**Background**
Outdoor machines and temporary power supplies are often fed through flexible metal conduit. Electricians need a watertight pin and sleeve connector, the live socket half, to wire onto the conduit's end. It carries three phases, neutral and earth at 415 V and 60 A.

**Goals**
- Take any IEC 60309-2 plug, 63 A, 6 h: four 8 mm pins and a 10 mm earth pin on a 36.5 mm circle, 67 mm deep. The plug's shroud needs a bore of 70.3 to 71.5 mm round an insert of 57.5 to 60 mm, with a groove beside the earth for its 6 x 6 mm key. Its locking ring, about 115 mm across, grips ramps 95.5 mm across.
- Earth makes at least 5 mm before the other poles.
- IP67, both closed and with a plug locked in.
- Whatever closes the face stays attached, shuts unaided in any attitude, and locks by hand within a quarter turn and 5 N m.
- Terminals take 6 to 2 AWG, rise no more than 50 K, and are wired on site with hand tools. The usual run is five 6 AWG conductors.

**Constraints**
- Entry: 1 NPT female, for the installer's liquid-tight fitting, with exposed metal there bonded to earth.
- At most 310 mm long, 135 mm wide and high, and 1.2 kg without conductors.
- Loads: 600 N pull on the conduit for a minute with a plug locked in; 250 N push or pull from a plug; 40 N anywhere on the open closure; 8 N m by hand on anything the user turns.
- Clearance 5.5 mm and creepage 6.3 mm between poles. Insulation that holds live metal is flame retardant.
- Outdoors, wet, -25 to 40 °C.
- 10,000 a year, at a works cost of 30 euros or less.

**Design reasoning**

The plug fixes the front of this connector and the conduit fixes the back. My freedom lies in what closes the face, how the shell splits, and how five stiff conductors get from one end to the other. The worst load is the conduit pull. With a plug locked in, 600 N runs from the ramps through every joint of the shell to the conduit thread.

**Splitting the shell so that it can be wired**

A clamshell gives easy access, but its seam runs the whole length and crosses both ends, which is hard to seal to IP67. I split the shell across instead. A front housing holds the contacts, and a conical back body slides back along the conductors. The joint is then round and takes a plain O-ring, 69 x 2.5 mm, squeezed to 1.9 mm, or 24%. Four 3.5 mm screws on a 57 mm square stand outside the seal.

The longest terminal pocket, the earth's, ends 40 mm behind the joint, and the conduit adapter's nose begins 140 mm behind it. That leaves 100 mm for the wires to gather from the pin circle into a 25 mm throat. The whole comes to 277 mm.

Cast aluminium would be tougher, but the two shells hold about 200 cm³. At the same walls aluminium would add roughly 280 g to a connector of 1,020 g and break the 1.2 kg limit. Thinner walls would win some of that back, but the castings would still need machining, and the cost aim decides against it. At 10,000 a year injection moulds pay, so the shells are nylon: PA6 for the front housing, and PA6-GF30 for the back body, which carries a thread.

The ramps sit on a separate PA6 mouth ring. Moulded onto the barrel, they would bring the side slides' split lines up to the sealing rim. Alone, the ring is a straight pull parted at the front of the ramps. It laps 7 mm over the barrel and is welded ultrasonically over 2 mm. On average the pull shears that weld at 600 / (2π × 38.4 × 2) = 1.2 MPa.

**Closing the face**

A tethered screw cap seals well but never shuts itself. A hinged lid with a side latch presses unevenly. The plug already needs two opposite ramps, so the lid uses them too: a bayonet ring snapped onto its rim carries two catches that draw it down.

The gasket is 4 mm silicone of 20 Shore A, squeezed 1 mm as drawn. I estimate up to 127 N on it. The ramps rise 4 degrees, well under the 11 degrees at which a friction of 0.2 would let them slip back. Locking takes 127 × (0.2 × (45 + 49) + 45 × tan 4°) = 2.8 N m over 45 degrees.

The hinge stands 55 mm above the axis. At 115 degrees open, the ring's nearest edge is about 69 mm up, clear of a plug ring of 57.5 mm radius. Lid, gasket and ring weigh about 1.05 N and balance some 62 mm from the pin, so they need 65 N mm to shut in the worst attitude. A torsion spring of 1.3 mm stainless wire, 17 coils of 8.6 mm, gives about 58 N mm per radian. Wound up 85 degrees it holds 86 N mm when shut, and about 200 N mm fully open.

The lid stops against the bracket's roof, at most 7 mm from the hinge's axis. 40 N at the ring's far edge, about 118 mm out, therefore becomes 670 N or more there. This is why the arm has a cross wall, and why the lid is glass-filled. The ring is too, because the gasket loads it whenever the lid is locked.

**Contacts and terminals**

Stamped and rolled contacts would be cheap, but a terminal needs a thick wall to thread. I turn each sleeve whole from free-cutting brass, C360, and nickel plate it. The 8.5 mm wire bore sits 2.5 mm off centre, which leaves a phase sleeve 6.75 mm of thread for its two M8 screws instead of 4.25 mm. Four fingers, bored 0.2 mm under the pin, are held in by a spring steel band. The current is densest at the band's groove: about 22 mm² over 1 mm of length, or 2.7 A/mm².

The earth sleeve reaches 8 mm further forward. A carrier and a retainer of PA6 V0 trap all five sleeves and clamp the housing's shoulder between them with one 4.2 mm screw. The sleeves' unslit shanks bear on ribs in the carrier, so tightening a terminal loads the shank before the fingers.

**The conduit end**

An NPT thread moulded in nylon would be wedged apart by its own taper, and it couldn't earth the conduit. I make an aluminium 6061-T6 adapter, turned and milled. Its nose plugs into the body's tail, where it takes the bending and seals with a 37 x 2.5 mm O-ring. The installer's fitting grips the conduit, so I add no cord clamp.

A moulded nut, M48 x 1.5, ties the adapter to the body. It tightens against a shoulder, and two radial screws lock it in a ring groove at whatever angle it stops. A 10 AWG lead bonds the adapter to the earth sleeve. At 255 mm it lets the body slide back while still connected.

O-rings, screws, washers and ring terminals are bought. The gasket is cut on a steel-rule die, the hinge pin is cold headed, and the springs are formed from strip and wire.

**Putting it together**

1. Weld the mouth ring to the housing and drop the carrier in from the front.
2. Load sleeves, bands and terminal screws into the retainer, push it in from behind and drive the central screw. Attach the bonding lead.
3. Fit spring, lid with gasket, hinge pin and bayonet ring.
4. Add the O-ring, back body and four screws, then the nut and its lock screws.
5. Put the O-ring on the adapter and connect the lead to it, then screw the adapter to the nut.

**Check against the brief**

- Plug fit: met for the insert and shroud only at the sizes drawn, and outright for the five pins, the key and a 6 x 60 mm pilot pin, where a plug has one. In a drafted hole with a 7 mm mouth that pin would bind about 3 mm short, so the mouth is 7.5 mm: 7.5 - 120 × tan 0.5° leaves 6.45 mm at the pin's tip. Pin depth is at least 67.4 mm, the insert 58.6 to 60 mm, with nothing in hand at its foot, and the key's groove at least 7.4 mm wide. Half a degree of draft would narrow the shroud's bore from 71.4 mm to 70.24 at its floor, which is under 70.3 over the last 3.5 mm. The housing's core is therefore polished to release with half that draft, which leaves 70.8 mm. At its mouth the bore is 71.4 mm, only 0.1 mm under its limit. Moulding tolerance and the swelling of wet nylon can use up more than that, so the insert and the bore must both be drawn smaller, with these allowed for, before tooling. The ramps are 95.5 mm across, but their angles and depth must be checked against the standard's sheet before tooling.
- Earth lead: met, 7.6 mm after the sleeves' float.
- IP67: to be tested, closed and mated. The lid gasket is the weak seal. As ring and lid give, a gasket of 30 Shore A would keep 0.6 to 0.8 mm of squeeze, and only 12% at the keyway once the nylon is wet. The softer one bends them less, but I count on no more.
- Closure: attached by its hinge, met. Shutting is met on paper, 86 against 65 N mm; a dirty hinge is to be tested. The 45 degree turn is met. The 5 N m limit is met on paper. A gasket of 30 Shore A would keep to it at nominal sizes, with 4.2, but miss it at the tight end of the tolerances, where I would expect 5.4. A softer squeeze would cure that and cost sealing. Instead the gasket is of 20 Shore A, about a third softer by the usual hardness tables: 5.4 × 2/3 = 3.6 N m. It still presses far harder than the 0.01 MPa of water a metre deep, but torque and sealing are both to be tested with it.
- Terminals: 6 to 2 AWG fit the 8.5 mm bore, as stranded 2 AWG is about 7.4 mm across: met, with a hand key once the body is slid back. Five 2 AWG wires would overfill a 1 inch conduit, so that size suits only the terminals. At 5 N m on a terminal screw in wet nylon I estimate the fingers at 181 MPa of 186 allowed, and at 8 N m about 290. The brief asks 8 N m only of what is turned by hand, not with a key, so the instructions, still to be written, must limit the torque to 4 N m: 181 × 4 / 5 = 145 MPa. The screws' hold on the wires at that torque is to be tested. The 50 K rise is to be tested.
- Entry: met. Bonding: met for the adapter and the screws through it. The nut's two lock screws aren't bonded; they sit in plastic, outside the sealed room. The adapter's bonded nose stands between them and the wires, so no fault can make them live and they need no bond.
- Size and mass: met, 277 x 114 x 119 mm with the lid shut, and 1,020 g.
- Conduit pull: to be tested. The four body screws take 150 N each over 7.5 mm of grip, and the two adapter screws 300 N each. The ramps' roots are tightest, at an estimated 23 MPa of 30.
- Plug push and pull: to be tested. The retainer screw's thread sees about 2 MPa in shear.
- Open lid at 40 N: to be tested. The hinge cheeks bear about 20 MPa.
- Hand torque of 8 N m: about 90 N on each stop block when locking and 80 N on each of the lid's pips when unlocking, to be tested.
- Clearance and creepage: met. The shoulders' edges stand 21.45 - 7 - 8 = 6.45 mm apart, but the tapered terminals come nearer to the wall between their pockets. With a phase and the earth sleeve pulled forward and leaning together, a flat joint would leave about 5.7 mm: narrowly enough clearance, but too little creepage. Closer guide ribs would cost easy assembly. Instead the retainer has a tongue between neighbouring pockets, let into the carrier. It is 1.2 mm thick and 2 mm high, and stands at least 1.9 mm above the shoulders, so the shortest way over it is 1.2 + √((5.7 - 1.2)² + (2 × 1.9)²) = 7.1 mm. The way round its ends, 5 mm to either side, is longer.
- Flame retardance: met by the V0 grade.
- Weather, -25 to 40 °C: to be tested, above all a knock in frost, when dry nylon is brittle.
- Cost: not costed, so the 30 euros aren't shown. Parts, assembly and the moulds' share must be added up before tooling is ordered. Moulded shells, straight-pull small parts, a die-cut gasket and standard bought parts serve it.

**Next**

1. Draw the insert and the bore smaller, check the ramps' angles and depth against the standard's sheet, and add up the cost. Hold the tooling until all three are settled.
2. Test locking torque and sealing with the soft gasket, then all else that is left to test above.

design.py (build123d, millimetres) builds the pieces and their assembly, and ends with product, the parts list, where each made piece names the folder of its shop programs. Its other words: bodies: what moves as one, the first standing still; joins: how the copies of a body hold; joints: a tree, each at 0 in the pose drawn; after: joints that move first; holds_by: the pair that keeps a setting, or hand, or load; flexible: thin and springy; stops: copies that meet at the end of a range; springs: their two ends; order: each copy with the way it comes from, and how far; show: about six seconds of the product at work; stands: false if it is held, hung or bolted down; yearly: how many are made in a year; spec: the ratings, loads, sizes and flows of such a product; turn: leaves its place by turning; tools: tool points with their payload; harnesses: wires and cables with their ends, holds and runs, cut to length. Part 1 of 2:

FILE: design.py
"""Watertight pin and sleeve connector: IEC 60309-2, 60/63 A, 3P+N+E, 6 h, with a conduit entry."""
from math import cos, radians, sin, sqrt, tan

from build123d import *


# Pieces are drawn with z toward the mouth and y up. Sizes named _AT lie along z from the joint of the housings.
WALL, PLAY, EDGE = 3, 0.3, 0.8
DRAFT, LEAST_DRAFT = 1, 0.5  # the least goes where a fit allows no more
SLOPE = tan(radians(LEAST_DRAFT))

# Socket face to IEC 60309-2, 63 A, earth beside the keyway, without the optional pilot contact
PIN_D, EARTH_PIN_D, PIN_L, PITCH_R, EARTH_ANGLE, POLE_STEP = 8, 10, 67, 36.5 / 2, 270, 72
WELL_R, INSERT_R, KEYWAY_W, KEYWAY_R = 35.7, 30, 8, 42
MOUTH_AT, INSERT_L, PILOT_R, PILOT_L = 84.4, 81.5, 3.75, 64

# Front housing
BARREL_R, BARREL_L, RIB_NOSE, LUG_L = 39, 62.5, 2.5, 4.5
RIB_W, RIB_R, RIB_CORNER, RIB_ROOT = KEYWAY_W + 2 * WALL, 45.5, 2.5, 1
SPIGOT_R, SPIGOT_L, SEAT_R, KEY_W = 35, 6.5, 28.5, 6
BRACKET_W, CHEEK, EAR_R, ROOF_SLOPE = 40, 3.5, 7, 15
HINGE_AT, HINGE_H, HINGE_D, HEAD_D, HEAD_H = 49.5, 55, 5, 8.5, 1.6
BRACKET_L = HINGE_AT + EAR_R
PEAK = HINGE_H + EAR_R * tan(radians(45 + ROOF_SLOPE / 2))
EAVE = PEAK - BRACKET_L * tan(radians(ROOF_SLOPE))
HINGE_PIN = [(0, HEAD_H), (HEAD_D / 2 - 0.3, HEAD_H - 0.3), (HEAD_D / 2, HEAD_H - 0.6), (HEAD_D / 2, 0), (HINGE_D / 2, 0),
             (HINGE_D / 2, -BRACKET_W), ((HINGE_D - EDGE) / 2, -BRACKET_W - EDGE), (0, -BRACKET_W - EDGE)]
HINGE_GRIP = 0.08  # press fit of the pin's plain shank, to which its knurl adds

# Mouth ring: its skirt laps over the barrel's end, and the welding horn bears on the skirt's shoulder
SKIRT = 1.8
LAP_L, LAP_PLAY, WELD_L, WELD_MELT = 7, 0.1, 2, 0.4  # ultrasonic shear joint: lap, its play, weld depth, interference a side

# Back body
COLLAR_R, COLLAR_L, SQUARE, CORNER_R, PIP_D, PIP_H = 40, 30, 70, 6.5, 5, 0.8
SCREW_PITCH = SQUARE - 2 * CORNER_R
CONE_R, NECK_R, NECK_AT, SCALLOP_R, NOTCHES = 36, 25.5, -140.5, 5.5, 12
GLAND_D, GLAND_PITCH, BODY_WALL = 48, 1.5, 3.5  # M48 x 1.5
TAIL_BORE_R = GLAND_D / 2 - BODY_WALL
SEAL_T, SEAL_GAP, SEAL_W, BODY_SEAL_D, ENTRY_SEAL_D = 2.5, 1.9, 3.4, 69, 37  # O-rings: cord, squeezed, groove width, bores

# Gland nut, which seats on the neck's shoulder, and conduit adapter
NUT_AT, NUT_L, NUT_FLATS, NUT_R, NUT_TURN, NUT_RECESS = -159, 15, 64, 34, 16, 1.5
NUT_WALL, NUT_SPOKE = 3, 9
LOCK_Z, FIX_R, PLATE_T, BOSS_R, BOSS_L, BOSS_CHAMFER = 9, 29.5, 7, 21.5, 6.5, 0.5
THREAD_AT, TAIL_AT = NUT_AT + NUT_L - NUT_RECESS, NUT_AT + 0.5
# The installer's liquid-tight fitting grips and seals the conduit, so that its pull goes into the adapter, past the terminals
NPT_D, NPT_PITCH, NPT_TAPER, NPT_L = 33.23, 25.4 / 11.5, 1 / 16, 17  # 1 NPT to ASME B1.20.1, for five 6 AWG wires
RELIEF_R, RELIEF_L, THROAT_R, THROAT_ROUND = 16.3, 3.5, 12.5, 1  # thread relief, and the conduit stop's throat
NOSE_R, NOSE_L, GROOVE_Z = TAIL_BORE_R - PLAY / 2, 19, 3.5  # the adapter's nose in the body's tail

# Thread-forming screws, and their pilot holes' radius for each millimetre of screw
SCREW_D, SCREW_HOLE, BODY_SCREW_L, ADAPTER_SCREW_L = 3.5, 4, 38, 19
BODY_HEAD_D, BODY_HEAD_H, BODY_PITCH, BODY_PILOT_R = 6.1, 2.5, 1.57, 1.3  # blunt ended, so that the thread fills the short lug
LOCK_D, LOCK_L, CENTRE_D, CENTRE_L, PILOT = 2.9, 9.5, 4.2, 16, 0.4
LOCK_DEPTH, LOCK_FLOOR = 1.5, 1  # groove in the body's thread for the lock screws' points
LOCK_SEAT = GLAND_D / 2 - LOCK_DEPTH + LOCK_L

# Bayonet ring; angles from +x, seen from the mouth
RING_AT, RING_L, RING_R, GRIP_R, RING_BORE_R, BAND_L = 65, 27.5, 57, 55, 52.5, 7.5
GRIPS, GRIP_RIB_R, PAD_FROM, PAD_TO, PAD_L, PAD_SLOPE = 12, 5, 197, 287, 19, 3.5
CATCH_R, CATCH_FROM, CATCH_TO, CATCH_LEAD = 43, 143, 180, 5
RAMP_R, RAMP_AT, RAMP_T, RAMP_SLOPE = 95.5 / 2, 69, 4.5, 4  # watertight ramps; only their diameter is to IEC 60309-2
ENTRY_ARC, ENTRY_SLOPE = 10, 18  # the ramps' lead-in, which draws down a lid that stands ajar
FLANGE_R, UNLOCK, STOP, BARB, BARB_ARC = 46, 45, 6, 0.8, 9
WINDOW_FROM = CATCH_TO - UNLOCK - STOP

# Lid, gasket of 20 Shore A and spring
GASKET_T, SQUEEZE, GASKET_SEAT_R, GASKET_STRETCH, GASKET_LAP, LIP_R, LIP_T = 4, 1, 30.5, 0.5, 1, 33, 1.2
LID_AT, LID_R, DOME_H, LID_OPEN = MOUTH_AT + GASKET_T - SQUEEZE, 52, 17.5, 115
BARB_Z, FLANGE_Z = LID_AT - RING_AT, LID_AT - RING_AT + WALL
ARM_W, KNUCKLE_R, ARM_LOW, ARM_DECK, ARM_HIGH, ARM_HEEL = 32, 5, 39.5, 44, 48.5, 12
WIRE, COIL_R, COILS, COIL_PITCH, SPRING_SEAT = 1.3, 4.3, 17, 1.35, 41
BACK_LEG, FRONT_LEG, PRELOAD = 30, 20, 85  # degrees: the legs' slant, and how far the spring is wound up with the lid shut
WRAP = 360 * COILS - BACK_LEG - FRONT_LEG
COIL_L = COIL_PITCH * WRAP / 360

# Contacts; sleeve lengths run from the shoulder, diameters are so much over the pin's
SLEEVE_L, EARTH_SLEEVE_L, TERMINAL_L, EARTH_TERMINAL_L = 51, 59, 28, 37
OVER_DRILL, OVER_LAND, OVER_RELIEF = INSIDE = -0.5, -0.2, 0.2
OVER_GROOVE, OVER_LIP, OVER_TUBE, OVER_SHANK, OVER_SHOULDER, OVER_TERMINAL = OUTSIDE = 2, 2.4, 3, 3.7, 6, 9
BORE_FLOOR, LAND_L, SLIT_W, SLIT_L = INSERT_L - PIN_L - 0.5, 7, 1, 24
CLIP_T, CLIP_W, CLIP_BACK, CLIP_WRAP, CLIP_TAIL = 0.35, 6, 9, 310, 1
CLIP_PRELOAD = 15  # degrees by which a free band is wrapped further than it sits
WIRE_BORE, WIRE_FLOOR, WIRE_OFFSET, CLAMP_D, CLAMP_L, CLAMP_Z = 8.5, -6, 2.5, 8, 12, (-11, -21.5)
CLAMP_PITCH, CLAMP_TIP, CLAMP_REACH = 1.25, 5.5, WIRE_OFFSET + 1.5  # the screws fill the bore's width, and are tapped past its middle
FLAT_DEPTH, FLAT_L = 1.5, 8  # the flat that keys a sleeve in the retainer
POCKET_WALL, GUIDE_RIB_L, GUIDE_RIB_W = 2.3, 11.5, 4
NIP = 0.1  # the carrier ends short of the retainer, so that their screw clamps the housing's shoulder
TONGUE_L, TONGUE_W, TONGUE_H = 10, 1.2, 2  # between neighbouring pockets, for creepage across that joint
EARTH_SIZES, PHASE_SIZES = (EARTH_PIN_D, EARTH_SLEEVE_L, EARTH_TERMINAL_L), (PIN_D, SLEEVE_L, TERMINAL_L)
POLES = [(EARTH_ANGLE, *EARTH_SIZES), *[(EARTH_ANGLE + POLE_STEP * k, *PHASE_SIZES) for k in range(1, 5)]]

# Bonding lead from the earth sleeve to the adapter: a screw, lock washer and ring terminal at each end
BOND_D, BOND_PITCH, BOND_L, BOND_TAPPED, BOND_DRILLED = 4, 0.7, 8, 7.5, 10
BOND_FLAT, BOND_Z, BOND_SEAT, BOND_R, BOND_SLANT, LEAD_L = 8, -32, 4.5, 16.6, 20, 255
EYE_D, EYE_T, EYE_L, CRIMP_D, CRIMP_H, CRIMP_L, WASHER_D, WASHER_T = 7.2, 1, 12.5, 5.6, 3, 7, 7.6, 0.9

SIDE = Plane((0, 0, 0), x_dir=(0, 0, 1), z_dir=(-1, 0, 0))  # sketches of (along, up)


def turned(*points):
    """A solid of revolution about z from (radius, z) corners."""
    with BuildPart() as body:
        with BuildSketch(Plane.XZ):
            Polygon(*points, align=None)
        revolve(axis=Axis.Z)
    return body.part


def tapered(r, z0, z1, draft=LEAST_DRAFT):
    """A round core or boss of radius r at z0, with draft toward z1."""
    return turned((0, z0), (r, z0), (r - tan(radians(draft)) * abs(z1 - z0), z1), (0, z1))


def drafted(sketch, z0, z1, draft=LEAST_DRAFT):
    """The sketch at z0, extruded with draft toward z1."""
    way = Vector(0, 0, z1 - z0)
    prisms = [Solid.extrude(face, way) for face in sketch.faces()]
    solids = [prism.draft(prism.faces().sort_by(Axis.Z)[1:-1], Plane((0, 0, 0), z_dir=way), draft) for prism in prisms]
    return Pos(0, 0, z0) * (Part() + solids)


def blunt(solid, end, radius=EDGE):
    """The solid with the edges of its lower (0) or upper (-1) end rounded."""
    return solid.fillet(radius, solid.edges().group_by(Axis.Z)[end])


def pair(solid):
    """The solid and its twin across the axis."""
    return [solid, solid.mirror(Plane.XZ).mirror(Plane.YZ)]


def keyed(r, width, reach, corner, grow):
    """A circle with the keyway at the bottom."""
    with BuildSketch() as outline:
        with Locations((0, -(reach + grow) / 2)):
            RectangleRounded(width + 2 * grow, reach + grow, corner + grow)
        Circle(r + grow)
        fillet([v for v in outline.vertices() if abs(v.X) < r and abs(Vector(v).length - r - grow) < 0.01], RIB_ROOT - min(grow, 0))
    return outline.sketch


def barrel(grow=0):
    return keyed(BARREL_R, RIB_W, RIB_R, RIB_CORNER, grow)


def well(grow=0):
    return keyed(WELL_R, KEYWAY_W, KEYWAY_R, RIB_ROOT, grow)


def gasket_seat(r):
    """The floor of the lid's groove; its key keeps the gasket's tab over the keyway."""
    return keyed(r, KEY_W, LIP_R - PLAY, EDGE, 0)


def polar(r, angle):
    return Vector(r * cos(radians(angle)), r * sin(radians(angle)))


def sector(r0, r1, start, end, lead=0):
    """Part of a ring; lead cuts its inner corner back at the start."""
    with BuildSketch() as outline:
        with BuildLine():
            outer = CenterArc((0, 0), r1, start, end - start)
            inner = CenterArc((0, 0), r0, end, start + lead - end)
            Line(outer @ 1, inner @ 0)
            Line(inner @ 1, outer @ 0)
        make_face()
    return outline.sketch


def ramp_plane(z, angle=(CATCH_FROM + CATCH_TO) / 2, slope=RAMP_SLOPE):
    """The sloping face on which a catch of the ring meets its ramp."""
    return Plane(Pos(0, 0, z) * Rot(Z=angle) * Rot(X=slope))


def pole(angle):
    """The place of a contact; its x points outward."""
    return Rot(Z=angle) * Pos(PITCH_R, 0)


def leg_length(slant, height):
    """The lid spring's leg, from its coil down to a seat at that height."""
    return (HINGE_H - height - (COIL_R + WIRE / 2) * cos(radians(slant))) / sin(radians(slant))


BACK_LEG_L, FRONT_LEG_L = leg_length(BACK_LEG, SPRING_SEAT), leg_length(FRONT_LEG, ARM_DECK)
LUG_CORES = [Pos(polar(BARREL_R + PLAY, 45 + 90 * k + side)) for k in range(4) for side in (-8, 8)]


def bracket_room():
    """The hollow of the hinge bracket; the front edge of its roof stops the lid."""
    hinge = Vector(HINGE_AT, HINGE_H)
    with BuildPart() as room:
        with BuildSketch(SIDE):
            Polygon((WALL, 0), (BARREL_L, 0), (BARREL_L, PEAK + WALL), hinge + polar(2 * EAR_R, 90 + ROOF_SLOPE),
                    hinge + polar(EAR_R - WALL, 90 + ROOF_SLOPE), (WALL, EAVE - 2.3), align=None)
            with Locations(hinge):
                Circle(KNUCKLE_R + PLAY)
        extrude(amount=BRACKET_W, both=True)
        with BuildSketch(mode=Mode.PRIVATE) as between_cheeks:
            Rectangle(BRACKET_W - 2 * CHEEK, 4 * HINGE_H)
        add(drafted(between_cheeks.sketch, BARREL_L, 0), mode=Mode.INTERSECT)
    return room.part


def make_front_housing():
    reach = BODY_SCREW_L - COLLAR_L + 2 * PLAY
    with BuildPart() as housing:
        # Corner lugs, which run out into the barrel
        with BuildSketch():
            RectangleRounded(SQUARE, SQUARE, CORNER_R)
        extrude(amount=3 * LUG_L)
        with BuildSketch():
            Rectangle(SQUARE + 2 * LUG_L, SQUARE + 2 * LUG_L)
        extrude(amount=3 * LUG_L, taper=45, mode=Mode.INTERSECT)
        # Hinge bracket
        with BuildSketch(SIDE) as cheek:
            Polygon((0, 0), (BRACKET_L, 0), (BRACKET_L, PEAK), (0, EAVE), align=None)
            fillet(cheek.vertices().sort_by(Axis.Y)[-1], EAR_R)
        bracket = extrude(amount=BRACKET_W / 2, both=True, mode=Mode.PRIVATE)
        rims = [e for e in bracket.edges() if abs(e.center().X) > 1 and e.center().Y > 1 and e.center().Z > 1]
        add(bracket.fillet(EDGE, rims) - bracket_room())
        with BuildSketch(SIDE), Locations((HINGE_AT, HINGE_H)):
            Circle((HINGE_D - HINGE_GRIP) / 2)
        extrude(amount=BRACKET_W, both=True, mode=Mode.SUBTRACT)
        # Grooved seat of the spring's back leg
        with BuildSketch(mode=Mode.PRIVATE) as seat, Locations((COIL_L / 2, SPRING_SEAT + PLAY)):
            Rectangle(WIRE + 3.4, 5, align=(Align.CENTER, Align.MAX))
            with GridLocations(WIRE + 1.7, 0, 2, 1):
                Rectangle(1.7, 2, align=(Align.CENTER, Align.MIN))
        add(drafted(seat.sketch, 1, HINGE_AT - 10))
        # Barrel and keyway rib, whose nose laps under the collar
        add(blunt(drafted(barrel(), 0, BARREL_L + LAP_L), -1))
        with BuildSketch():
            add(barrel())
            Circle(COLLAR_R + PLAY, mode=Mode.SUBTRACT)
        extrude(amount=-RIB_NOSE)
        # Well, seal spigot and keyed shoulder
        add(blunt(drafted(well(), BARREL_L + LAP_L, WALL, LEAST_DRAFT / 2), 0, PLAY), mode=Mode.SUBTRACT)  # by a polished core
        add(turned((SPIGOT_R - WALL, 0), (SPIGOT_R, 0), (SPIGOT_R - 0.05, 1 - SPIGOT_L),
                   (SPIGOT_R - 0.5, -SPIGOT_L), (SPIGOT_R - WALL + 0.2, -SPIGOT_L)))
        with BuildSketch():
            Circle(SEAT_R + PLAY / 2)
            Rectangle(KEY_W + PLAY, INSERT_R + PLAY, align=(Align.CENTER, Align.MAX))
        extrude(amount=WALL, mode=Mode.SUBTRACT)
        with GridLocations(SCREW_PITCH, SCREW_PITCH, 2, 2):
            add(blunt(tapered(BODY_PILOT_R, 0, reach), -1, 0.5), mode=Mode.SUBTRACT)
        with Locations(LUG_CORES):
            add(tapered(1.3, 0, LUG_L + 0.5, DRAFT), mode=Mode.SUBTRACT)
    return housing.part


def make_mouth_ring():
    length, ramp_z = MOUTH_AT - BARREL_L, RAMP_AT - BARREL_L
    parting, weld_z = ramp_z + RAMP_T, LAP_L - WELD_L
    with BuildPart() as ramp:  # with a stop at its deep end
        add(drafted(sector(WELL_R + 1, RAMP_R, CATCH_FROM - STOP / 2, CATCH_TO, 1.5 * CATCH_LEAD), parting, ramp_z - WALL, DRAFT))
        track = sector(WELL_R, RING_BORE_R + 1, CATCH_FROM, CATCH_TO + UNLOCK, 2 * CATCH_LEAD)
        for face in ramp_plane(ramp_z), ramp_plane(ramp_z, CATCH_TO - ENTRY_ARC, ENTRY_SLOPE):
            add(extrude(track, length, dir=(0, 0, 1), mode=Mode.PRIVATE).split(face, Keep.BOTTOM), mode=Mode.SUBTRACT)
    with BuildPart() as mouth:
        add(blunt(drafted(barrel(SKIRT), parting, 0, DRAFT), 0))
        add(drafted(barrel(-0.4), parting, length, DRAFT))
        add(pair(ramp.part))
        add(drafted(well(), length, 0, DRAFT), mode=Mode.SUBTRACT)
        add(turned((0, length), (WELL_R + 1, length), (WELL_R - 1, length - 3), (0, length - 3)), mode=Mode.SUBTRACT)  # lead-in
        # The lap centres the ring on the barrel before the shear step melts
        add(drafted(barrel(LAP_PLAY - SLOPE * BARREL_L), 0, weld_z), mode=Mode.SUBTRACT)
        add(drafted(barrel(-WELD_MELT - SLOPE * (BARREL_L + weld_z)), weld_z, LAP_L), mode=Mode.SUBTRACT)
    return mouth.part


def body_room():
    """The inside of the back body, with the seats of both O-rings."""
    bore, seal, seat = SPIGOT_R + PLAY / 2, SPIGOT_R + SEAL_GAP, -SEAL_W - PLAY
    return turned((0, 0), (SPIGOT_R + SEAL_T + 0.1, 0), (seal, -1), (seal, seat), (bore, seat), (bore - PLAY, BODY_WALL + 1 - COLLAR_L),
                  (bore - 1.3, BODY_WALL - COLLAR_L), (CONE_R - BODY_WALL + PLAY, BODY_WALL - COLLAR_L), (NECK_R - BODY_WALL, NECK_AT),
                  (TAIL_BORE_R + PLAY / 2, NECK_AT - 1), (TAIL_BORE_R, TAIL_AT + 1.5), (0, TAIL_AT + 1.5))


def make_back_body():
    with BuildSketch() as collar:
        Circle(COLLAR_R)
        RectangleRounded(SQUARE, SQUARE, CORNER_R)
        fillet([v for v in collar.vertices() if abs(v.Y) > 1 and Vector(v).length < COLLAR_R + 0.01], 1)
    with BuildSketch() as corner_core:
        SlotOverall(11, SCREW_HOLE + 2 * PLAY, rotation=90)
    with BuildPart() as body:
        add(turned((0, -COLLAR_L), (CONE_R, -COLLAR_L), (NECK_R, NECK_AT), (NECK_R, THREAD_AT), (GLAND_D / 2, THREAD_AT),
                   (GLAND_D / 2, TAIL_AT + 1), (GLAND_D / 2 - 1, TAIL_AT), (TAIL_BORE_R + EDGE, TAIL_AT),
                   (TAIL_BORE_R, TAIL_AT + 1.5), (0, TAIL_AT + 1.5)))
        # Scallops for the screwdriver, and notches round the neck
        with GridLocations(SCREW_PITCH, SCREW_PITCH, 2, 2):
            add(tapered(SCALLOP_R, -1.5 * COLLAR_L, 0), mode=Mode.SUBTRACT)
        with BuildSketch(Plane.XY.offset(THREAD_AT)), PolarLocations(NECK_R + PLAY, NOTCHES, 180 / NOTCHES):
            Circle(0.5)
        extrude(amount=WALL, mode=Mode.SUBTRACT)
        # Groove on whose rear flank the lock screws wedge the nut against its shoulder, at any angle
        floor, flank = GLAND_D / 2 - LOCK_DEPTH, NUT_AT + LOCK_Z - LOCK_D / 10
        add(turned((floor, flank), (floor + WALL, flank - WALL / 2), (floor + WALL, flank + LOCK_FLOOR + WALL / 2),
                   (floor, flank + LOCK_FLOOR)), mode=Mode.SUBTRACT)
        add(blunt(drafted(collar.sketch, 0, -COLLAR_L), 0))
        with BuildSketch(Plane.XZ), Locations((0, -COLLAR_L / 2)):
            Circle(PIP_D / 2)
        extrude(amount=COLLAR_R + PIP_H, both=True)
        add(body_room(), mode=Mode.SUBTRACT)
        with PolarLocations(SCREW_PITCH / sqrt(2) + PLAY, 4, 45):
            add(drafted(corner_core.sketch, 0, BODY_WALL - COLLAR_L), mode=Mode.SUBTRACT)
        with GridLocations(SCREW_PITCH, SCREW_PITCH, 2, 2):
            Hole(SCREW_HOLE / 2, COLLAR_L)
    return body.part


def octagon(inset=0):
    with BuildSketch() as outline:
        RegularPolygon(NUT_FLATS / 2 - inset, 8, major_radius=False)
        Circle(NUT_R - inset, mode=Mode.INTERSECT)
    return outline.sketch


def make_gland_nut():
    with BuildSketch() as pockets:
        add(octagon(NUT_WALL))
        Circle(GLAND_D / 2 + NUT_WALL, mode=Mode.SUBTRACT)
        with PolarLocations(FIX_R, 4):
            Rectangle(NUT_SPOKE, NUT_SPOKE, mode=Mode.SUBTRACT)
        with PolarLocations(FIX_R, 4, 45):
            Rectangle(NUT_SPOKE, NUT_WALL, mode=Mode.SUBTRACT)
        fillet(pockets.vertices(), EDGE)
    with BuildPart() as nut:
        add(drafted(octagon(), 0, NUT_L, DRAFT))
        chamfer(nut.edges().group_by(Axis.Z)[-1], 1)
        add(drafted(pockets.sketch, 0, NUT_L - BODY_WALL, DRAFT), mode=Mode.SUBTRACT)
        with PolarLocations(FIX_R, 2, 90):
            add(tapered(2, 0, LOCK_Z - 4.5, DRAFT), mode=Mode.SUBTRACT)
        with PolarLocations(FIX_R, 2):
            add(tapered(PILOT * SCREW_D + 0.1, 0, NUT_L), mode=Mode.SUBTRACT)
        with Locations((0, 0, NUT_L)):
            CounterBoreHole(GLAND_D / 2, NECK_R + 0.7, NUT_RECESS)
        with PolarLocations(LOCK_SEAT, 2, 90), Locations(Pos(0, 0, LOCK_Z) * Rot(Y=90)):
            add(tapered(PILOT * LOCK_D + 0.1, 0, -LOCK_L), mode=Mode.SUBTRACT)
            add(tapered(LOCK_D, WALL, 0, DRAFT), mode=Mode.SUBTRACT)
    return nut.part


def make_conduit_adapter():
    mouth = -PLATE_T - BOSS_L
    end, stop = mouth + NPT_L, mouth + NPT_L + RELIEF_L
    with BuildPart() as adapter:
        extrude(octagon(), -PLATE_T)
        add(turned((0, mouth), (BOSS_R, mouth), (BOSS_R, 0), (NOSE_R, 0), (NOSE_R, NOSE_L), (0, NOSE_L)))
        ends = adapter.edges().group_by(Axis.Z)
        chamfer(ends[0] + ends[-1], BOSS_CHAMFER)
        # O-ring groove, taper thread, relief, and conduit stop with a rounded throat
        with BuildSketch(Plane.XZ):
            with Locations((TAIL_BORE_R - SEAL_GAP, GROOVE_Z)):
                Rectangle(SEAL_T, SEAL_W, align=Align.MIN)
            Polygon((0, mouth), (NPT_D / 2, mouth), ((NPT_D - NPT_TAPER * NPT_L) / 2, end), (RELIEF_R, end), (RELIEF_R, stop),
                    (THROAT_R, stop), (THROAT_R, NOSE_L), (0, NOSE_L), align=None)
        revolve(axis=Axis.Z, mode=Mode.SUBTRACT)
        fillet([e for e in adapter.edges().filter_by(GeomType.CIRCLE) if e.radius < THROAT_R + 0.01], THROAT_ROUND)
        with PolarLocations(FIX_R, 2):
            Hole(SCREW_HOLE / 2)
        with Locations((0, -BOND_R, NOSE_L)):  # blind hole of the bonding screw
            Hole((BOND_D - BOND_PITCH) / 2, BOND_DRILLED)
            Hole(BOND_D / 2, BOND_TAPPED)
    return adapter.part


def ring_window():
    """The opening of the ring's flange over one catch and one barb; a pip of the lid runs in it."""
    with BuildPart() as window:
        add(drafted(sector(CATCH_R - 1, RING_R, CATCH_FROM - 1, CATCH_TO + 1), RING_L, 0, DRAFT))
        split(bisect_by=ramp_plane(RAMP_AT - RING_AT))
        add(drafted(sector(CATCH_R - 2, RING_R, WINDOW_FROM, CATCH_FROM + STOP), RING_L, BARB_Z, DRAFT))
        add(tapered(RING_BORE_R + PLAY, RING_L, 0), mode=Mode.INTERSECT)
    return window.part


def make_bayonet_ring():
    with BuildPart() as ring:
        with BuildSketch(Plane.XZ) as section:
            Polygon((0, 0), (GRIP_R, 0), (GRIP_R + 0.2, WALL), (RING_R, WALL), (RING_R - 0.1, BAND_L), (GRIP_R + 0.4, BAND_L),
                    (GRIP_R, RING_L), (0, RING_L), align=None)
            fillet([v for v in section.vertices() if abs(v.X - GRIP_R) < 0.01], 1.2)
        revolve(axis=Axis.Z)
        # Grip ribs, and the wide pad out of whose slope they rise
        with PolarLocations(RING_R - GRIP_RIB_R - 0.2, GRIPS, PAD_FROM):
            add(blunt(tapered(GRIP_RIB_R, BAND_L, RING_L - 1, DRAFT), -1))
        add(drafted(sector(RING_BORE_R, RING_R - 0.1, PAD_FROM, PAD_TO), BAND_L, PAD_L, PAD_SLOPE))
        add(blunt(tapered(RING_BORE_R, 0, FLANGE_Z), -1), mode=Mode.SUBTRACT)
        add(tapered(FLANGE_R, RING_L, FLANGE_Z), mode=Mode.SUBTRACT)
        # Two catches, and two barbs that snap behind the lid's rim
        with BuildSketch(Plane.XY.offset(0.5)), PolarLocations(0, 2):
            add(sector(CATCH_R, RING_BORE_R + 1, CATCH_FROM, CATCH_TO, CATCH_LEAD))
        extrude(amount=BAND_L)
        for angle in (WINDOW_FROM + 2, WINDOW_FROM + 182):
            with BuildSketch(Plane.XZ.rotated((0, 0, angle))):
                Polygon((LID_R - BARB, BARB_Z), (LID_R - BARB, BARB_Z - BARB), (LID_R + 1, BARB_Z - 5),
                        (LID_R + 1, BARB_Z), align=None)
            revolve(axis=Axis.Z, revolution_arc=BARB_ARC)
        add(pair(ring_window()), mode=Mode.SUBTRACT)
    return ring.part


def arm_channel():
    """The room between the webs of the lid's arm."""
    with BuildSketch() as gap:
        Rectangle(ARM_W - 2 * CHEEK, 4 * HINGE_H)
    return drafted(gap.sketch, HINGE_AT - LID_AT - ARM_HEEL, 0)


KNUCKLE = Vector(HINGE_AT - LID_AT, HINGE_H)
TOE, HEEL = (KNUCKLE + polar(r, 90 + ROOF_SLOPE - LID_OPEN) for r in (KNUCKLE_R + PLAY, ARM_HEEL))  # ends of the lid's stop face


def make_lid():
    inside, lip = GASKET_SEAT_R - 2.5, -GASKET_T - LIP_T
    with BuildPart() as lid:
        # Hinge arm: a cross wall that meets the bracket's roof, a window and deck for the spring's leg, and two webs
        with BuildSketch(SIDE):
            Polygon(TOE, (TOE.X, HINGE_H - WALL), (HEEL.X - 2, ARM_HIGH + 1), (HEEL.X - 2, ARM_DECK - 2.5), (1, ARM_DECK - WALL),
                    (1, ARM_DECK), (HEEL.X + 2.1, ARM_DECK), (HEEL.X + 2, ARM_HIGH), HEEL, align=None)
        extrude(amount=ARM_W / 2 - 1, both=True)
        with BuildSketch(SIDE.offset(COIL_L / 2)):
            Polygon((TOE.X, ARM_DECK - 0.2), (HEEL.X + 2.1, ARM_DECK), (HEEL.X + 2.1, ARM_HIGH - 1), (TOE.X, HINGE_H - WALL - 0.5), align=None)
        extrude(amount=WIRE + 2 * PLAY, both=True, mode=Mode.SUBTRACT)
        with BuildSketch(SIDE):
            Polygon(KNUCKLE, KNUCKLE + polar(KNUCKLE_R, 225), (HEEL.X - 4, ARM_LOW + PLAY), (1, ARM_LOW), (1, ARM_HIGH),
                    (HEEL.X + 2, ARM_HIGH), HEEL, align=None)
            with Locations(KNUCKLE):
                Circle(KNUCKLE_R)
                Circle((HINGE_D + PLAY) / 2, mode=Mode.SUBTRACT)
        add(extrude(amount=ARM_W / 2, both=True, mode=Mode.PRIVATE) - arm_channel())
        # Disc, dome, and the groove whose lip holds the gasket
        with BuildSketch(Plane.XZ):
            with BuildLine():
                Polyline((inside - 0.1, 2), (inside, lip), (LIP_R - EDGE, lip), (LIP_R, lip + EDGE), (LIP_R, -GASKET_T),
                         (inside + 1, -GASKET_T), (inside + 1, 0), (BARREL_R, 0),
                         (LID_R, PLAY), (LID_R, WALL - 1), (LID_R - 0.6, WALL), (inside + WALL, WALL))
                TangentArc((0, DOME_H), (inside + WALL, WALL), tangent=(1, 0))
                TangentArc((0, DOME_H - WALL), (inside - 0.1, 2), tangent=(1, 0))
                Line((0, DOME_H), (0, DOME_H - WALL))
            make_face()
        revolve(axis=Axis.Z)
        with BuildSketch():
            add(gasket_seat(GASKET_SEAT_R))
            Circle(inside + 0.5, mode=Mode.SUBTRACT)
        extrude(amount=-GASKET_T)
        # Notches that pass the ring's catches, and pips that stop its turn
        with BuildSketch(), PolarLocations(0, 2):
            add(sector(CATCH_R - PLAY, RING_R, CATCH_FROM + UNLOCK - 1, CATCH_TO + UNLOCK + 1))
        extrude(amount=WALL, mode=Mode.SUBTRACT)
        with BuildSketch(Plane.XY.offset(WALL)), PolarLocations(0, 2):
            add(sector(FLANGE_R + 1, LID_R - 1, CATCH_TO - STOP, CATCH_TO - 1))
        extrude(amount=RING_L - FLANGE_Z - PLAY)
    return lid.part


def make_lid_gasket():
    with BuildPart() as gasket:
        with BuildSketch():
            add(barrel(GASKET_LAP))
            add(gasket_seat(GASKET_SEAT_R - GASKET_STRETCH), mode=Mode.SUBTRACT)
        extrude(amount=GASKET_T)
    return gasket.part


def make_hinge_pin():  # knurled under the head
    return turned(*HINGE_PIN)


def make_lid_spring():
    with BuildPart() as spring:
        add(turned((COIL_R - WIRE / 2, -WIRE / 2), (COIL_R + WIRE / 2, -WIRE / 2),
                   (COIL_R + WIRE / 2, COIL_L + WIRE / 2), (COIL_R - WIRE / 2, COIL_L + WIRE / 2)))
        for angle, z, length in ((0, 0, -BACK_LEG_L), (WRAP, COIL_L, FRONT_LEG_L)):
            with BuildSketch(Plane(polar(COIL_R, angle) + (0, 0, z), z_dir=polar(1, angle + 90))):
                Circle(WIRE / 2 - 0.01)
            extrude(amount=length)
    return spring.part


def tongues(play=0):
    """The retainer's tongues between neighbouring pockets or, with play, their slots in the carrier."""
    with BuildSketch() as feet, PolarLocations(PITCH_R * cos(radians(POLE_STEP / 2)), len(POLES), EARTH_ANGLE + POLE_STEP / 2):
        Rectangle(TONGUE_L + 2 * play, TONGUE_W + 2 * play)
    return drafted(feet.sketch, 0, TONGUE_H + play)


def make_contact_carrier():
    face, shell, hub = INSERT_L - WALL, INSERT_R - WALL, PILOT_R + POCKET_WALL
    with BuildSketch() as partition:
        Rectangle(shell - 1.5, WALL, align=(Align.MIN, Align.CENTER))
    with BuildSketch() as rib:
        Rectangle(GUIDE_RIB_L, GUIDE_RIB_W)
    with BuildPart() as carrier:
        add(blunt(tapered(INSERT_R, WALL, INSERT_L), -1, WALL / 2))
        with BuildSketch():
            Circle(SEAT_R)
            Rectangle(KEY_W, INSERT_R - PLAY, align=(Align.CENTER, Align.MAX))
        extrude(amount=WALL)
        add(blunt(tapered(shell, 0, face), -1), mode=Mode.SUBTRACT)
        # Hub, five partitions, and three ribs a chamber, whose ends hold the sleeve's shoulder
        add(tapered(hub, face, 0))
        with PolarLocations(WALL, len(POLES), EARTH_ANGLE + POLE_STEP / 2):
            add(drafted(partition.sketch, face, 0))
        with PolarLocations(PITCH_R * cos(radians(POLE_STEP / 2)), len(POLES), EARTH_ANGLE + POLE_STEP / 2):
            add(drafted(rib.sketch, face, 0), rotation=(0, 0, 90))
        with PolarLocations(shell - 4.5, len(POLES), EARTH_ANGLE):
            add(drafted(rib.sketch, face, 0))
        for angle, pin, length, _ in POLES:
            nose = length + PLAY
            with Locations(pole(angle)):
                add(tapered(pin / 2 + 2.1, face, nose))
                add(tapered((pin + OVER_TUBE) / 2 + PLAY + SLOPE * nose, 0, nose), mode=Mode.SUBTRACT)
                add(turned((0, nose), (pin / 2 + PLAY, nose), (pin / 2 + 2 * PLAY, INSERT_L - 1),
                           (pin / 2 + 1.5, INSERT_L), (0, INSERT_L)), mode=Mode.SUBTRACT)
        # Room for a plug's pilot pin, and the hole of the retainer's screw
        add(tapered(PILOT_R, INSERT_L, INSERT_L - PILOT_L), mode=Mode.SUBTRACT)
        add(tapered(PILOT * CENTRE_D, 0, INSERT_L - PILOT_L - WALL), mode=Mode.SUBTRACT)
        add(tongues(PLAY), mode=Mode.SUBTRACT)
        split(bisect_by=Plane.XY.offset(NIP))
    return carrier.part


def terminal_pocket(pin, tail):
    """The room of a sleeve's terminal in the retainer, with a key for its flat."""
    depth, r = tail + PLAY, (pin + OVER_TERMINAL + PLAY) / 2
    with BuildPart() as pocket:
        add(tapered(r + SLOPE * depth, 0, -depth))
        with BuildSketch(SIDE):
            Polygon((-depth, r - FLAT_DEPTH), (FLAT_L - 2 - depth, r - FLAT_DEPTH + 0.1), (FLAT_L - depth, r + 1), (-depth, r + 1), align=None)
        extrude(amount=r, both=True, mode=Mode.SUBTRACT)
    return pocket.part


def make_retainer():
    entry = WIRE_BORE / 2 + PLAY
    with BuildSketch() as slot:
        Rectangle(14, CLAMP_D + 1.5, align=(Align.MIN, Align.CENTER))
    with BuildPart() as retainer:
        add(tapered(SPIGOT_R - WALL - PLAY, 0, -WALL))
        for angle, pin, _, tail in POLES:
            add(pole(angle) * tapered((pin + OVER_TERMINAL) / 2 + WALL, -WALL, -tail - PLAY - WALL))
        add(tongues())
        # Pockets, wire funnels and slots for the screws
        for angle, pin, _, tail in POLES:
            floor, end = -tail - PLAY, -tail - PLAY - WALL
            with Locations(pole(angle)):
                add(terminal_pocket(pin, tail), mode=Mode.SUBTRACT)
                add(drafted(slot.sketch, end, -WALL), mode=Mode.SUBTRACT)
                with Locations((-WIRE_OFFSET, 0)):
                    add(turned((0, floor), (entry, floor), (entry + 0.1, floor - 1), (entry + 2, end), (0, end)), mode=Mode.SUBTRACT)
        Hole((CENTRE_D + PLAY) / 2)
    return retainer.part


def sleeve(pin, length, tail):
    drill, land, relief, groove, lip, tube, shank, shoulder, terminal = ((pin + over) / 2 for over in INSIDE + OUTSIDE)
    clip, root = length - CLIP_BACK, length - SLIT_L
    with BuildPart() as contact:
        # The terminal tapers to its shoulder, for creepage along the joint of carrier and retainer
        # The carrier's ribs bear on the unslit shank, which keeps the terminal screws' torque off the fingers
        add(turned((0, -tail), (terminal, -tail), (terminal, -WALL), (shoulder, 0),
                   (shank, 0), (shank, root - 1), (tube, root), (tube, clip), (groove, clip),
                   (groove, clip + CLIP_W + PLAY), (lip, clip + CLIP_W + PLAY), (lip, length - 1), (lip - 0.4, length), (0, length)))
        # Lead-in, contact land under the pin's size, and relief
        add(turned((0, length), (land + 0.6, length), (land, length - 1), (land, length - LAND_L), (relief, length - LAND_L - 1),
                   (relief, BORE_FLOOR), (drill, BORE_FLOOR), (drill, BORE_FLOOR - 1),
                   (0, BORE_FLOOR - 1 - drill * tan(radians(20)))), mode=Mode.SUBTRACT)
        with BuildSketch(Plane.XY.offset(length)):
            Rectangle(2 * terminal, SLIT_W)
            Rectangle(SLIT_W, 2 * terminal)
        extrude(amount=-SLIT_L, mode=Mode.SUBTRACT)
        # Conductor bore, off centre to leave a thick wall for the screws, and the key flat
        r, floor = WIRE_BORE / 2, WIRE_FLOOR
        with Locations((-WIRE_OFFSET, 0)):
            add(turned((0, -tail), (r, -tail), (r, floor), (0, floor + r * tan(radians(31)))), mode=Mode.SUBTRACT)
        with BuildSketch(Plane.YZ.offset(-CLAMP_REACH)), Locations(*[(0, z) for z in CLAMP_Z]):
            Circle(CLAMP_D / 2)
        extrude(amount=terminal + CLAMP_REACH, mode=Mode.SUBTRACT)
        with Locations((0, terminal - FLAT_DEPTH, -tail)):
            Box(2 * terminal, WALL, FLAT_L, align=(Align.CENTER, Align.MIN, Align.MIN), mode=Mode.SUBTRACT)
    return contact.part


def make_phase_sleeve():
    return sleeve(*PHASE_SIZES)


def make_earth_sleeve():
    with BuildPart() as contact:
        add(sleeve(*EARTH_SIZES))
        # Flat and hole of the bonding screw
        with Locations((BOND_FLAT, 0, BOND_Z + BOND_SEAT)):
            Box(WALL, 2 * BOND_FLAT, EARTH_TERMINAL_L, align=(Align.MIN, Align.CENTER, Align.MAX), mode=Mode.SUBTRACT)
        with BuildSketch(Plane.YZ), Locations((0, BOND_Z)):
            Circle(BOND_D / 2)
        extrude(amount=BOND_FLAT, mode=Mode.SUBTRACT)
    return contact.part


def sleeve_spring(pin):
    with BuildPart() as band:
        with BuildSketch(Plane.XZ.rotated((0, 0, -CLIP_WRAP / 2))), Locations(((pin + OVER_GROOVE) / 2, 0)):
            Rectangle(CLIP_T, CLIP_W, align=Align.MIN)
        revolve(axis=Axis.Z, revolution_arc=CLIP_WRAP)
        extrude(band.faces().sort_by(SortBy.AREA)[:2], CLIP_TAIL)
    return band.part


def make_phase_spring():
    return sleeve_spring(PIN_D)


def make_earth_spring():
    return sleeve_spring(EARTH_PIN_D)


def pan_screw(d, length, head, high, tip, point):
    with BuildPart() as screw:
        add(turned((0, high), (head / 2, high), (head / 2, 0), (d / 2, 0), (d / 2, point - length), (tip / 2, -length), (0, -length)))
        fillet(screw.edges().group_by(Axis.Z)[-1], 0.5 * d)
        with BuildSketch(Plane.XY.offset(high)):
            Rectangle(d, 0.2 * d)
            Rectangle(0.2 * d, d)
        extrude(amount=-d / 2, mode=Mode.SUBTRACT)
    return screw.part


def make_tapping_screw(d, length):
    return pan_screw(d, length, head=1.9 * d, high=0.83 * d, tip=0.2 * d, point=0.8 * d)


def make_body_screw():
    return pan_screw(SCREW_D, BODY_SCREW_L, BODY_HEAD_D, BODY_HEAD_H, tip=SCREW_D - 1, point=0.5)


def make_terminal_screw():
    with BuildPart() as screw:
        Cylinder(CLAMP_D / 2, CLAMP_L, align=(Align.CENTER, Align.CENTER, Align.MAX))
        chamfer(screw.edges().group_by(Axis.Z)[0], (CLAMP_D - CLAMP_TIP) / 2)
        with BuildSketch():
            RegularPolygon(2, 6, major_radius=False)
        extrude(amount=-4.7, mode=Mode.SUBTRACT)
    return screw.part


def make_bonding_screw():
    high = 0.55 * BOND_D
    with BuildPart() as screw:
        add(turned((0, high), (1.5, high), (3.4, 0.9), (WASHER_D / 2, 0.3), (WASHER_D / 2, 0), (BOND_D / 2, 0),
                   (BOND_D / 2, 0.5 - BOND_L), (1.5, -BOND_L), (0, -BOND_L)))
        with BuildSketch(Plane.XY.offset(high)):
            RegularPolygon(1.25, 6, major_radius=False)
        extrude(amount=-1.3, mode=Mode.SUBTRACT)
    return screw.part


def make_lock_washer():  # pressed flat
    with BuildPart() as washer:
        Cylinder(WASHER_D / 2, WASHER_T, align=(Align.CENTER, Align.CENTER, Align.MIN))
        Hole(WASHER_D / 2 - 1.5)
        with Locations(Pos(WASHER_D / 2, 0, WASHER_T / 2) * Rot(X=30)):
            Box(WASHER_D / 2, PLAY, 4 * WASHER_T, mode=Mode.SUBTRACT)
    return washer.part


def make_ring_terminal():
    with BuildPart() as terminal:
        with BuildSketch():
            Circle(EYE_D / 2)
            Rectangle(EYE_L - CRIMP_L + 1, BOND_D, align=(Align.MIN, Align.CENTER))
            Circle((BOND_D + PLAY) / 2, mode=Mode.SUBTRACT)
        extrude(amount=EYE_T)
        with BuildSketch(Plane.YZ.offset(EYE_L)), Locations((0, CRIMP_H)):
            Circle(CRIMP_D / 2)
            Circle(CRIMP_D / 2 - EYE_T, mode=Mode.SUBTRACT)
        extrude(amount=-CRIMP_L)
    return terminal.part


def make_o_ring(bore):
    with BuildPart() as seal:
        Torus((bore + SEAL_T) / 2, SEAL_T / 2)
    return seal.part


def at(z):
    """A place on the connector's axis, which lies along +x."""
    return Plane((z, 0, RING_R), x_dir=(0, 1, 0), z_dir=(1, 0, 0)).location


def outward(angle):
    return [0, cos(radians(angle)), sin(radians(angle))]

NUT_PLACE = at(NUT_AT) * Rot(Z=NUT_TURN)
HINGE_PLACE = at(0) * SIDE.location * Pos(HINGE_AT, HINGE_H)
SPRING_PLACE = HINGE_PLACE * Pos(0, 0, -COIL_L / 2) * Rot(Z=BACK_LEG - 90)
EARTH, *PHASES = CONTACTS = [at(-PLAY) * pole(angle) for angle, *_ in POLES]
SLEEVE_BOND, ADAPTER_BOND = BONDS = EARTH * Pos(BOND_FLAT, 0, BOND_Z) * Rot(Y=90), NUT_PLACE * Pos(0, -BOND_R, NOSE_L) * Rot(Z=BOND_SLANT)
EYES = SLEEVE_BOND * Pos(0, 0, EYE_T) * Rot(X=180), ADAPTER_BOND

if __name__ == "__main__":
    phase_sleeve, phase_spring, terminal_screw = make_phase_sleeve(), make_phase_spring(), make_terminal_screw()
    body_screw, adapter_screw = make_body_screw(), make_tapping_screw(SCREW_D, ADAPTER_SCREW_L)
    lock_screw = make_tapping_screw(LOCK_D, LOCK_L)
    ring_terminal, lock_washer, bonding_screw = make_ring_terminal(), make_lock_washer(), make_bonding_screw()
    backed_out = WIRE_BORE / 2 - WIRE_OFFSET + CLAMP_L
    assembly = Compound(children=[
        at(0) * make_front_housing(),  # Front housing-1
        at(BARREL_L) * make_mouth_ring(),  # Mouth ring-1
        at(0) * make_contact_carrier(),  # Contact carrier-1
        at(0) * make_retainer(),  # Retainer-1
        at(-WALL) * Rot(X=180) * make_tapping_screw(CENTRE_D, CENTRE_L),  # Retainer screw-1
        EARTH * make_earth_sleeve(),  # Earth sleeve-1
        EARTH * Pos(0, 0, EARTH_SLEEVE_L - CLIP_BACK) * make_earth_spring(),  # Earth spring-1
        *[place * phase_sleeve for place in PHASES],  # Phase sleeve
        *[place * Pos(0, 0, SLEEVE_L - CLIP_BACK) * phase_spring for place in PHASES],  # Phase spring
        *[place * Pos(backed_out, 0, z) * Rot(Y=90) * terminal_screw for place in CONTACTS for z in CLAMP_Z],  # Terminal screw
        at(-SEAL_W / 2 - PLAY) * make_o_ring(BODY_SEAL_D),  # Body seal-1
        at(0) * make_back_body(),  # Back body-1
        *[at(-COLLAR_L) * place * Rot(X=180) * body_screw for place in GridLocations(SCREW_PITCH, SCREW_PITCH, 2, 2)],  # Body screw
        NUT_PLACE * make_gland_nut(),  # Gland nut-1
        NUT_PLACE * Pos(0, 0, GROOVE_Z + SEAL_W / 2) * make_o_ring(ENTRY_SEAL_D),  # Adapter gasket-1
        NUT_PLACE * make_conduit_adapter(),  # Conduit adapter-1
        *[NUT_PLACE * place * Pos(0, 0, -PLATE_T) * Rot(X=180) * adapter_screw for place in PolarLocations(FIX_R, 2)],  # Adapter screw
        *[NUT_PLACE * place * Pos(0, 0, LOCK_Z) * Rot(Y=90) * lock_screw for place in PolarLocations(LOCK_SEAT, 2, 90)],  # Lock screw
        *[place * ring_terminal for place in EYES],  # Ring terminal
        *[place * Pos(0, 0, EYE_T) * lock_washer for place in BONDS],  # Lock washer
        *[place * Pos(0, 0, EYE_T + WASHER_T) * bonding_screw for place in BONDS],  # Bonding screw
        at(LID_AT) * make_lid(),  # Lid-1
        at(LID_AT - GASKET_T) * make_lid_gasket(),  # Lid gasket-1
        at(RING_AT) * make_bayonet_ring(),  # Bayonet ring-1
        SPRING_PLACE * make_lid_spring(),  # Lid spring-1
        HINGE_PLACE * Pos(0, 0, BRACKET_W / 2) * make_hinge_pin(),  # Hinge pin-1
    ])

RED, GREY, BLACK = "#d8302f plastic", "#5d6367 plastic", "black plastic"
STAINLESS = {"material": "stainless steel 304", "finish": "stainless steel"}
FRONT, BACK = [1, 0, 0], [-1, 0, 0]
SLEEVES = [("Earth sleeve-1", "Earth spring-1"), *[(f"Phase sleeve-{k}", f"Phase spring-{k}") for k in range(1, 5)]]
BODY_THREAD = {"male": True, "d": GLAND_D, "pitch": GLAND_PITCH, "from": [0, 0, TAIL_AT], "to": [0, 0, THREAD_AT]}
NUT_THREAD = {"male": False, "d": GLAND_D, "pitch": GLAND_PITCH, "from": [0, 0, 0], "to": [0, 0, NUT_L - NUT_RECESS]}
CONDUIT_THREAD = {"male": False, "d": NPT_D, "pitch": NPT_PITCH, "from": [0, 0, -PLATE_T - BOSS_L], "to": [0, 0, NPT_L - PLATE_T - BOSS_L]}
SCREW_THREAD = {"male": True, "d": SCREW_D, "pitch": -BODY_PITCH, "from": [0, 0, 0], "to": [0, 0, -BODY_SCREW_L]}
BOND_STACK = ["Ring terminal", "Lock washer", "Bonding screw"]
LEAD_ENDS = {end: {"on": f"Bonding screw-{k}", "drawn": f"Ring terminal-{k}", "by": f"ring M{BOND_D}",
                   "at": list((eye * Pos(EYE_L, 0, CRIMP_H)).position), "out": list(eye.x_axis.direction)}
             for k, (end, eye) in enumerate(zip(("sleeve", "adapter"), EYES), 1)}
LEAD_COIL = [list((at(-66 - 5 * k) * Pos(polar(25 - k / 2, 225 - 45 * k))).position) for k in range(13)]

product = {
    "name": "Watertight pin and sleeve connector, 60 A, five wires",
    "yearly": 10000,
    "pieces": {
        "Front housing": {"folder": "front_housing", "material": "PA6", "finish": RED},
        "Mouth ring": {"folder": "mouth_ring", "material": "PA6", "finish": GREY},
        "Contact carrier": {"folder": "carrier", "material": "PA6 V0", "finish": BLACK},
        "Retainer": {"folder": "retainer", "material": "PA6 V0", "finish": BLACK},
        "Earth sleeve": {"folder": "earth_sleeve", "material": "brass C360", "finish": "nickel"},
        "Phase sleeve": {"folder": "phase_sleeve", "material": "brass C360", "finish": "nickel"},
        "Earth spring": {"folder": "earth_spring", "material": "spring steel", "finish": "nickel", "flexible": True},
        "Phase spring": {"folder": "phase_spring", "material": "spring steel", "finish": "nickel", "flexible": True},
        "Back body": {"folder": "back_body", "material": "PA6-GF30", "finish": GREY, "threads": [BODY_THREAD]},
        "Gland nut": {"folder": "gland_nut", "material": "PA6-GF30", "finish": GREY, "threads": [NUT_THREAD]},
        "Conduit adapter": {"folder": "adapter", "material": "aluminium 6061-T6", "finish": "aluminium", "threads": [CONDUIT_THREAD]},
        "Lid": {"folder": "lid", "material": "PA6-GF30", "finish": RED},
        "Lid gasket": {"folder": "lid_gasket", "material": "silicone", "finish": "black rubber"},
        "Bayonet ring": {"folder": "bayonet_ring", "material": "PA6-GF30", "finish": GREY},
        "Lid spring": {"folder": "lid_spring", "material": "stainless spring steel 301", "finish": "stainless steel"},
        "Hinge pin": {"folder": "hinge_pin", **STAINLESS},
        "Body seal": {"bought": f"ORING {BODY_SEAL_D}x{SEAL_T}", "material": "rubber EPDM", "finish": "black rubber"},
        "Adapter gasket": {"bought": f"ORING {ENTRY_SEAL_D}x{SEAL_T}", "material": "rubber EPDM", "finish": "black rubber"},
        "Terminal screw": {"bought": f"ISO4026 M{CLAMP_D}x{CLAMP_L}", "finish": "nickel"},
        "Retainer screw": {"bought": f"TAPPING {CENTRE_D}x{CENTRE_L}", **STAINLESS},
        "Body screw": {"bought": f"thread-forming screw for plastics {SCREW_D} x {BODY_SCREW_L}, pan head, blunt end", **STAINLESS,
                       "grams": 2.5, "threads": [SCREW_THREAD]},
        "Adapter screw": {"bought": f"TAPPING {SCREW_D}x{ADAPTER_SCREW_L}", **STAINLESS},
        "Lock screw": {"bought": f"TAPPING {LOCK_D}x{LOCK_L}", **STAINLESS},
        "Bonding screw": {"bought": f"ISO7380 M{BOND_D}x{BOND_L}", **STAINLESS},
        "Lock washer": {"bought": "spring lock washer M4, DIN 127 B, 4.1 x 7.6 x 0.9", "material": "zinc steel", "finish": "zinc steel", "grams": 0.2},
        "Ring terminal": {"bought": "bare tinned ring terminal 10 AWG, M4", "material": "copper", "finish": "tin", "grams": 1},
    },
    "bodies": {"housing": ["Front housing-1"], "lid": ["Lid-1", "Lid gasket-1"], "ring": ["Bayonet ring-1"]},
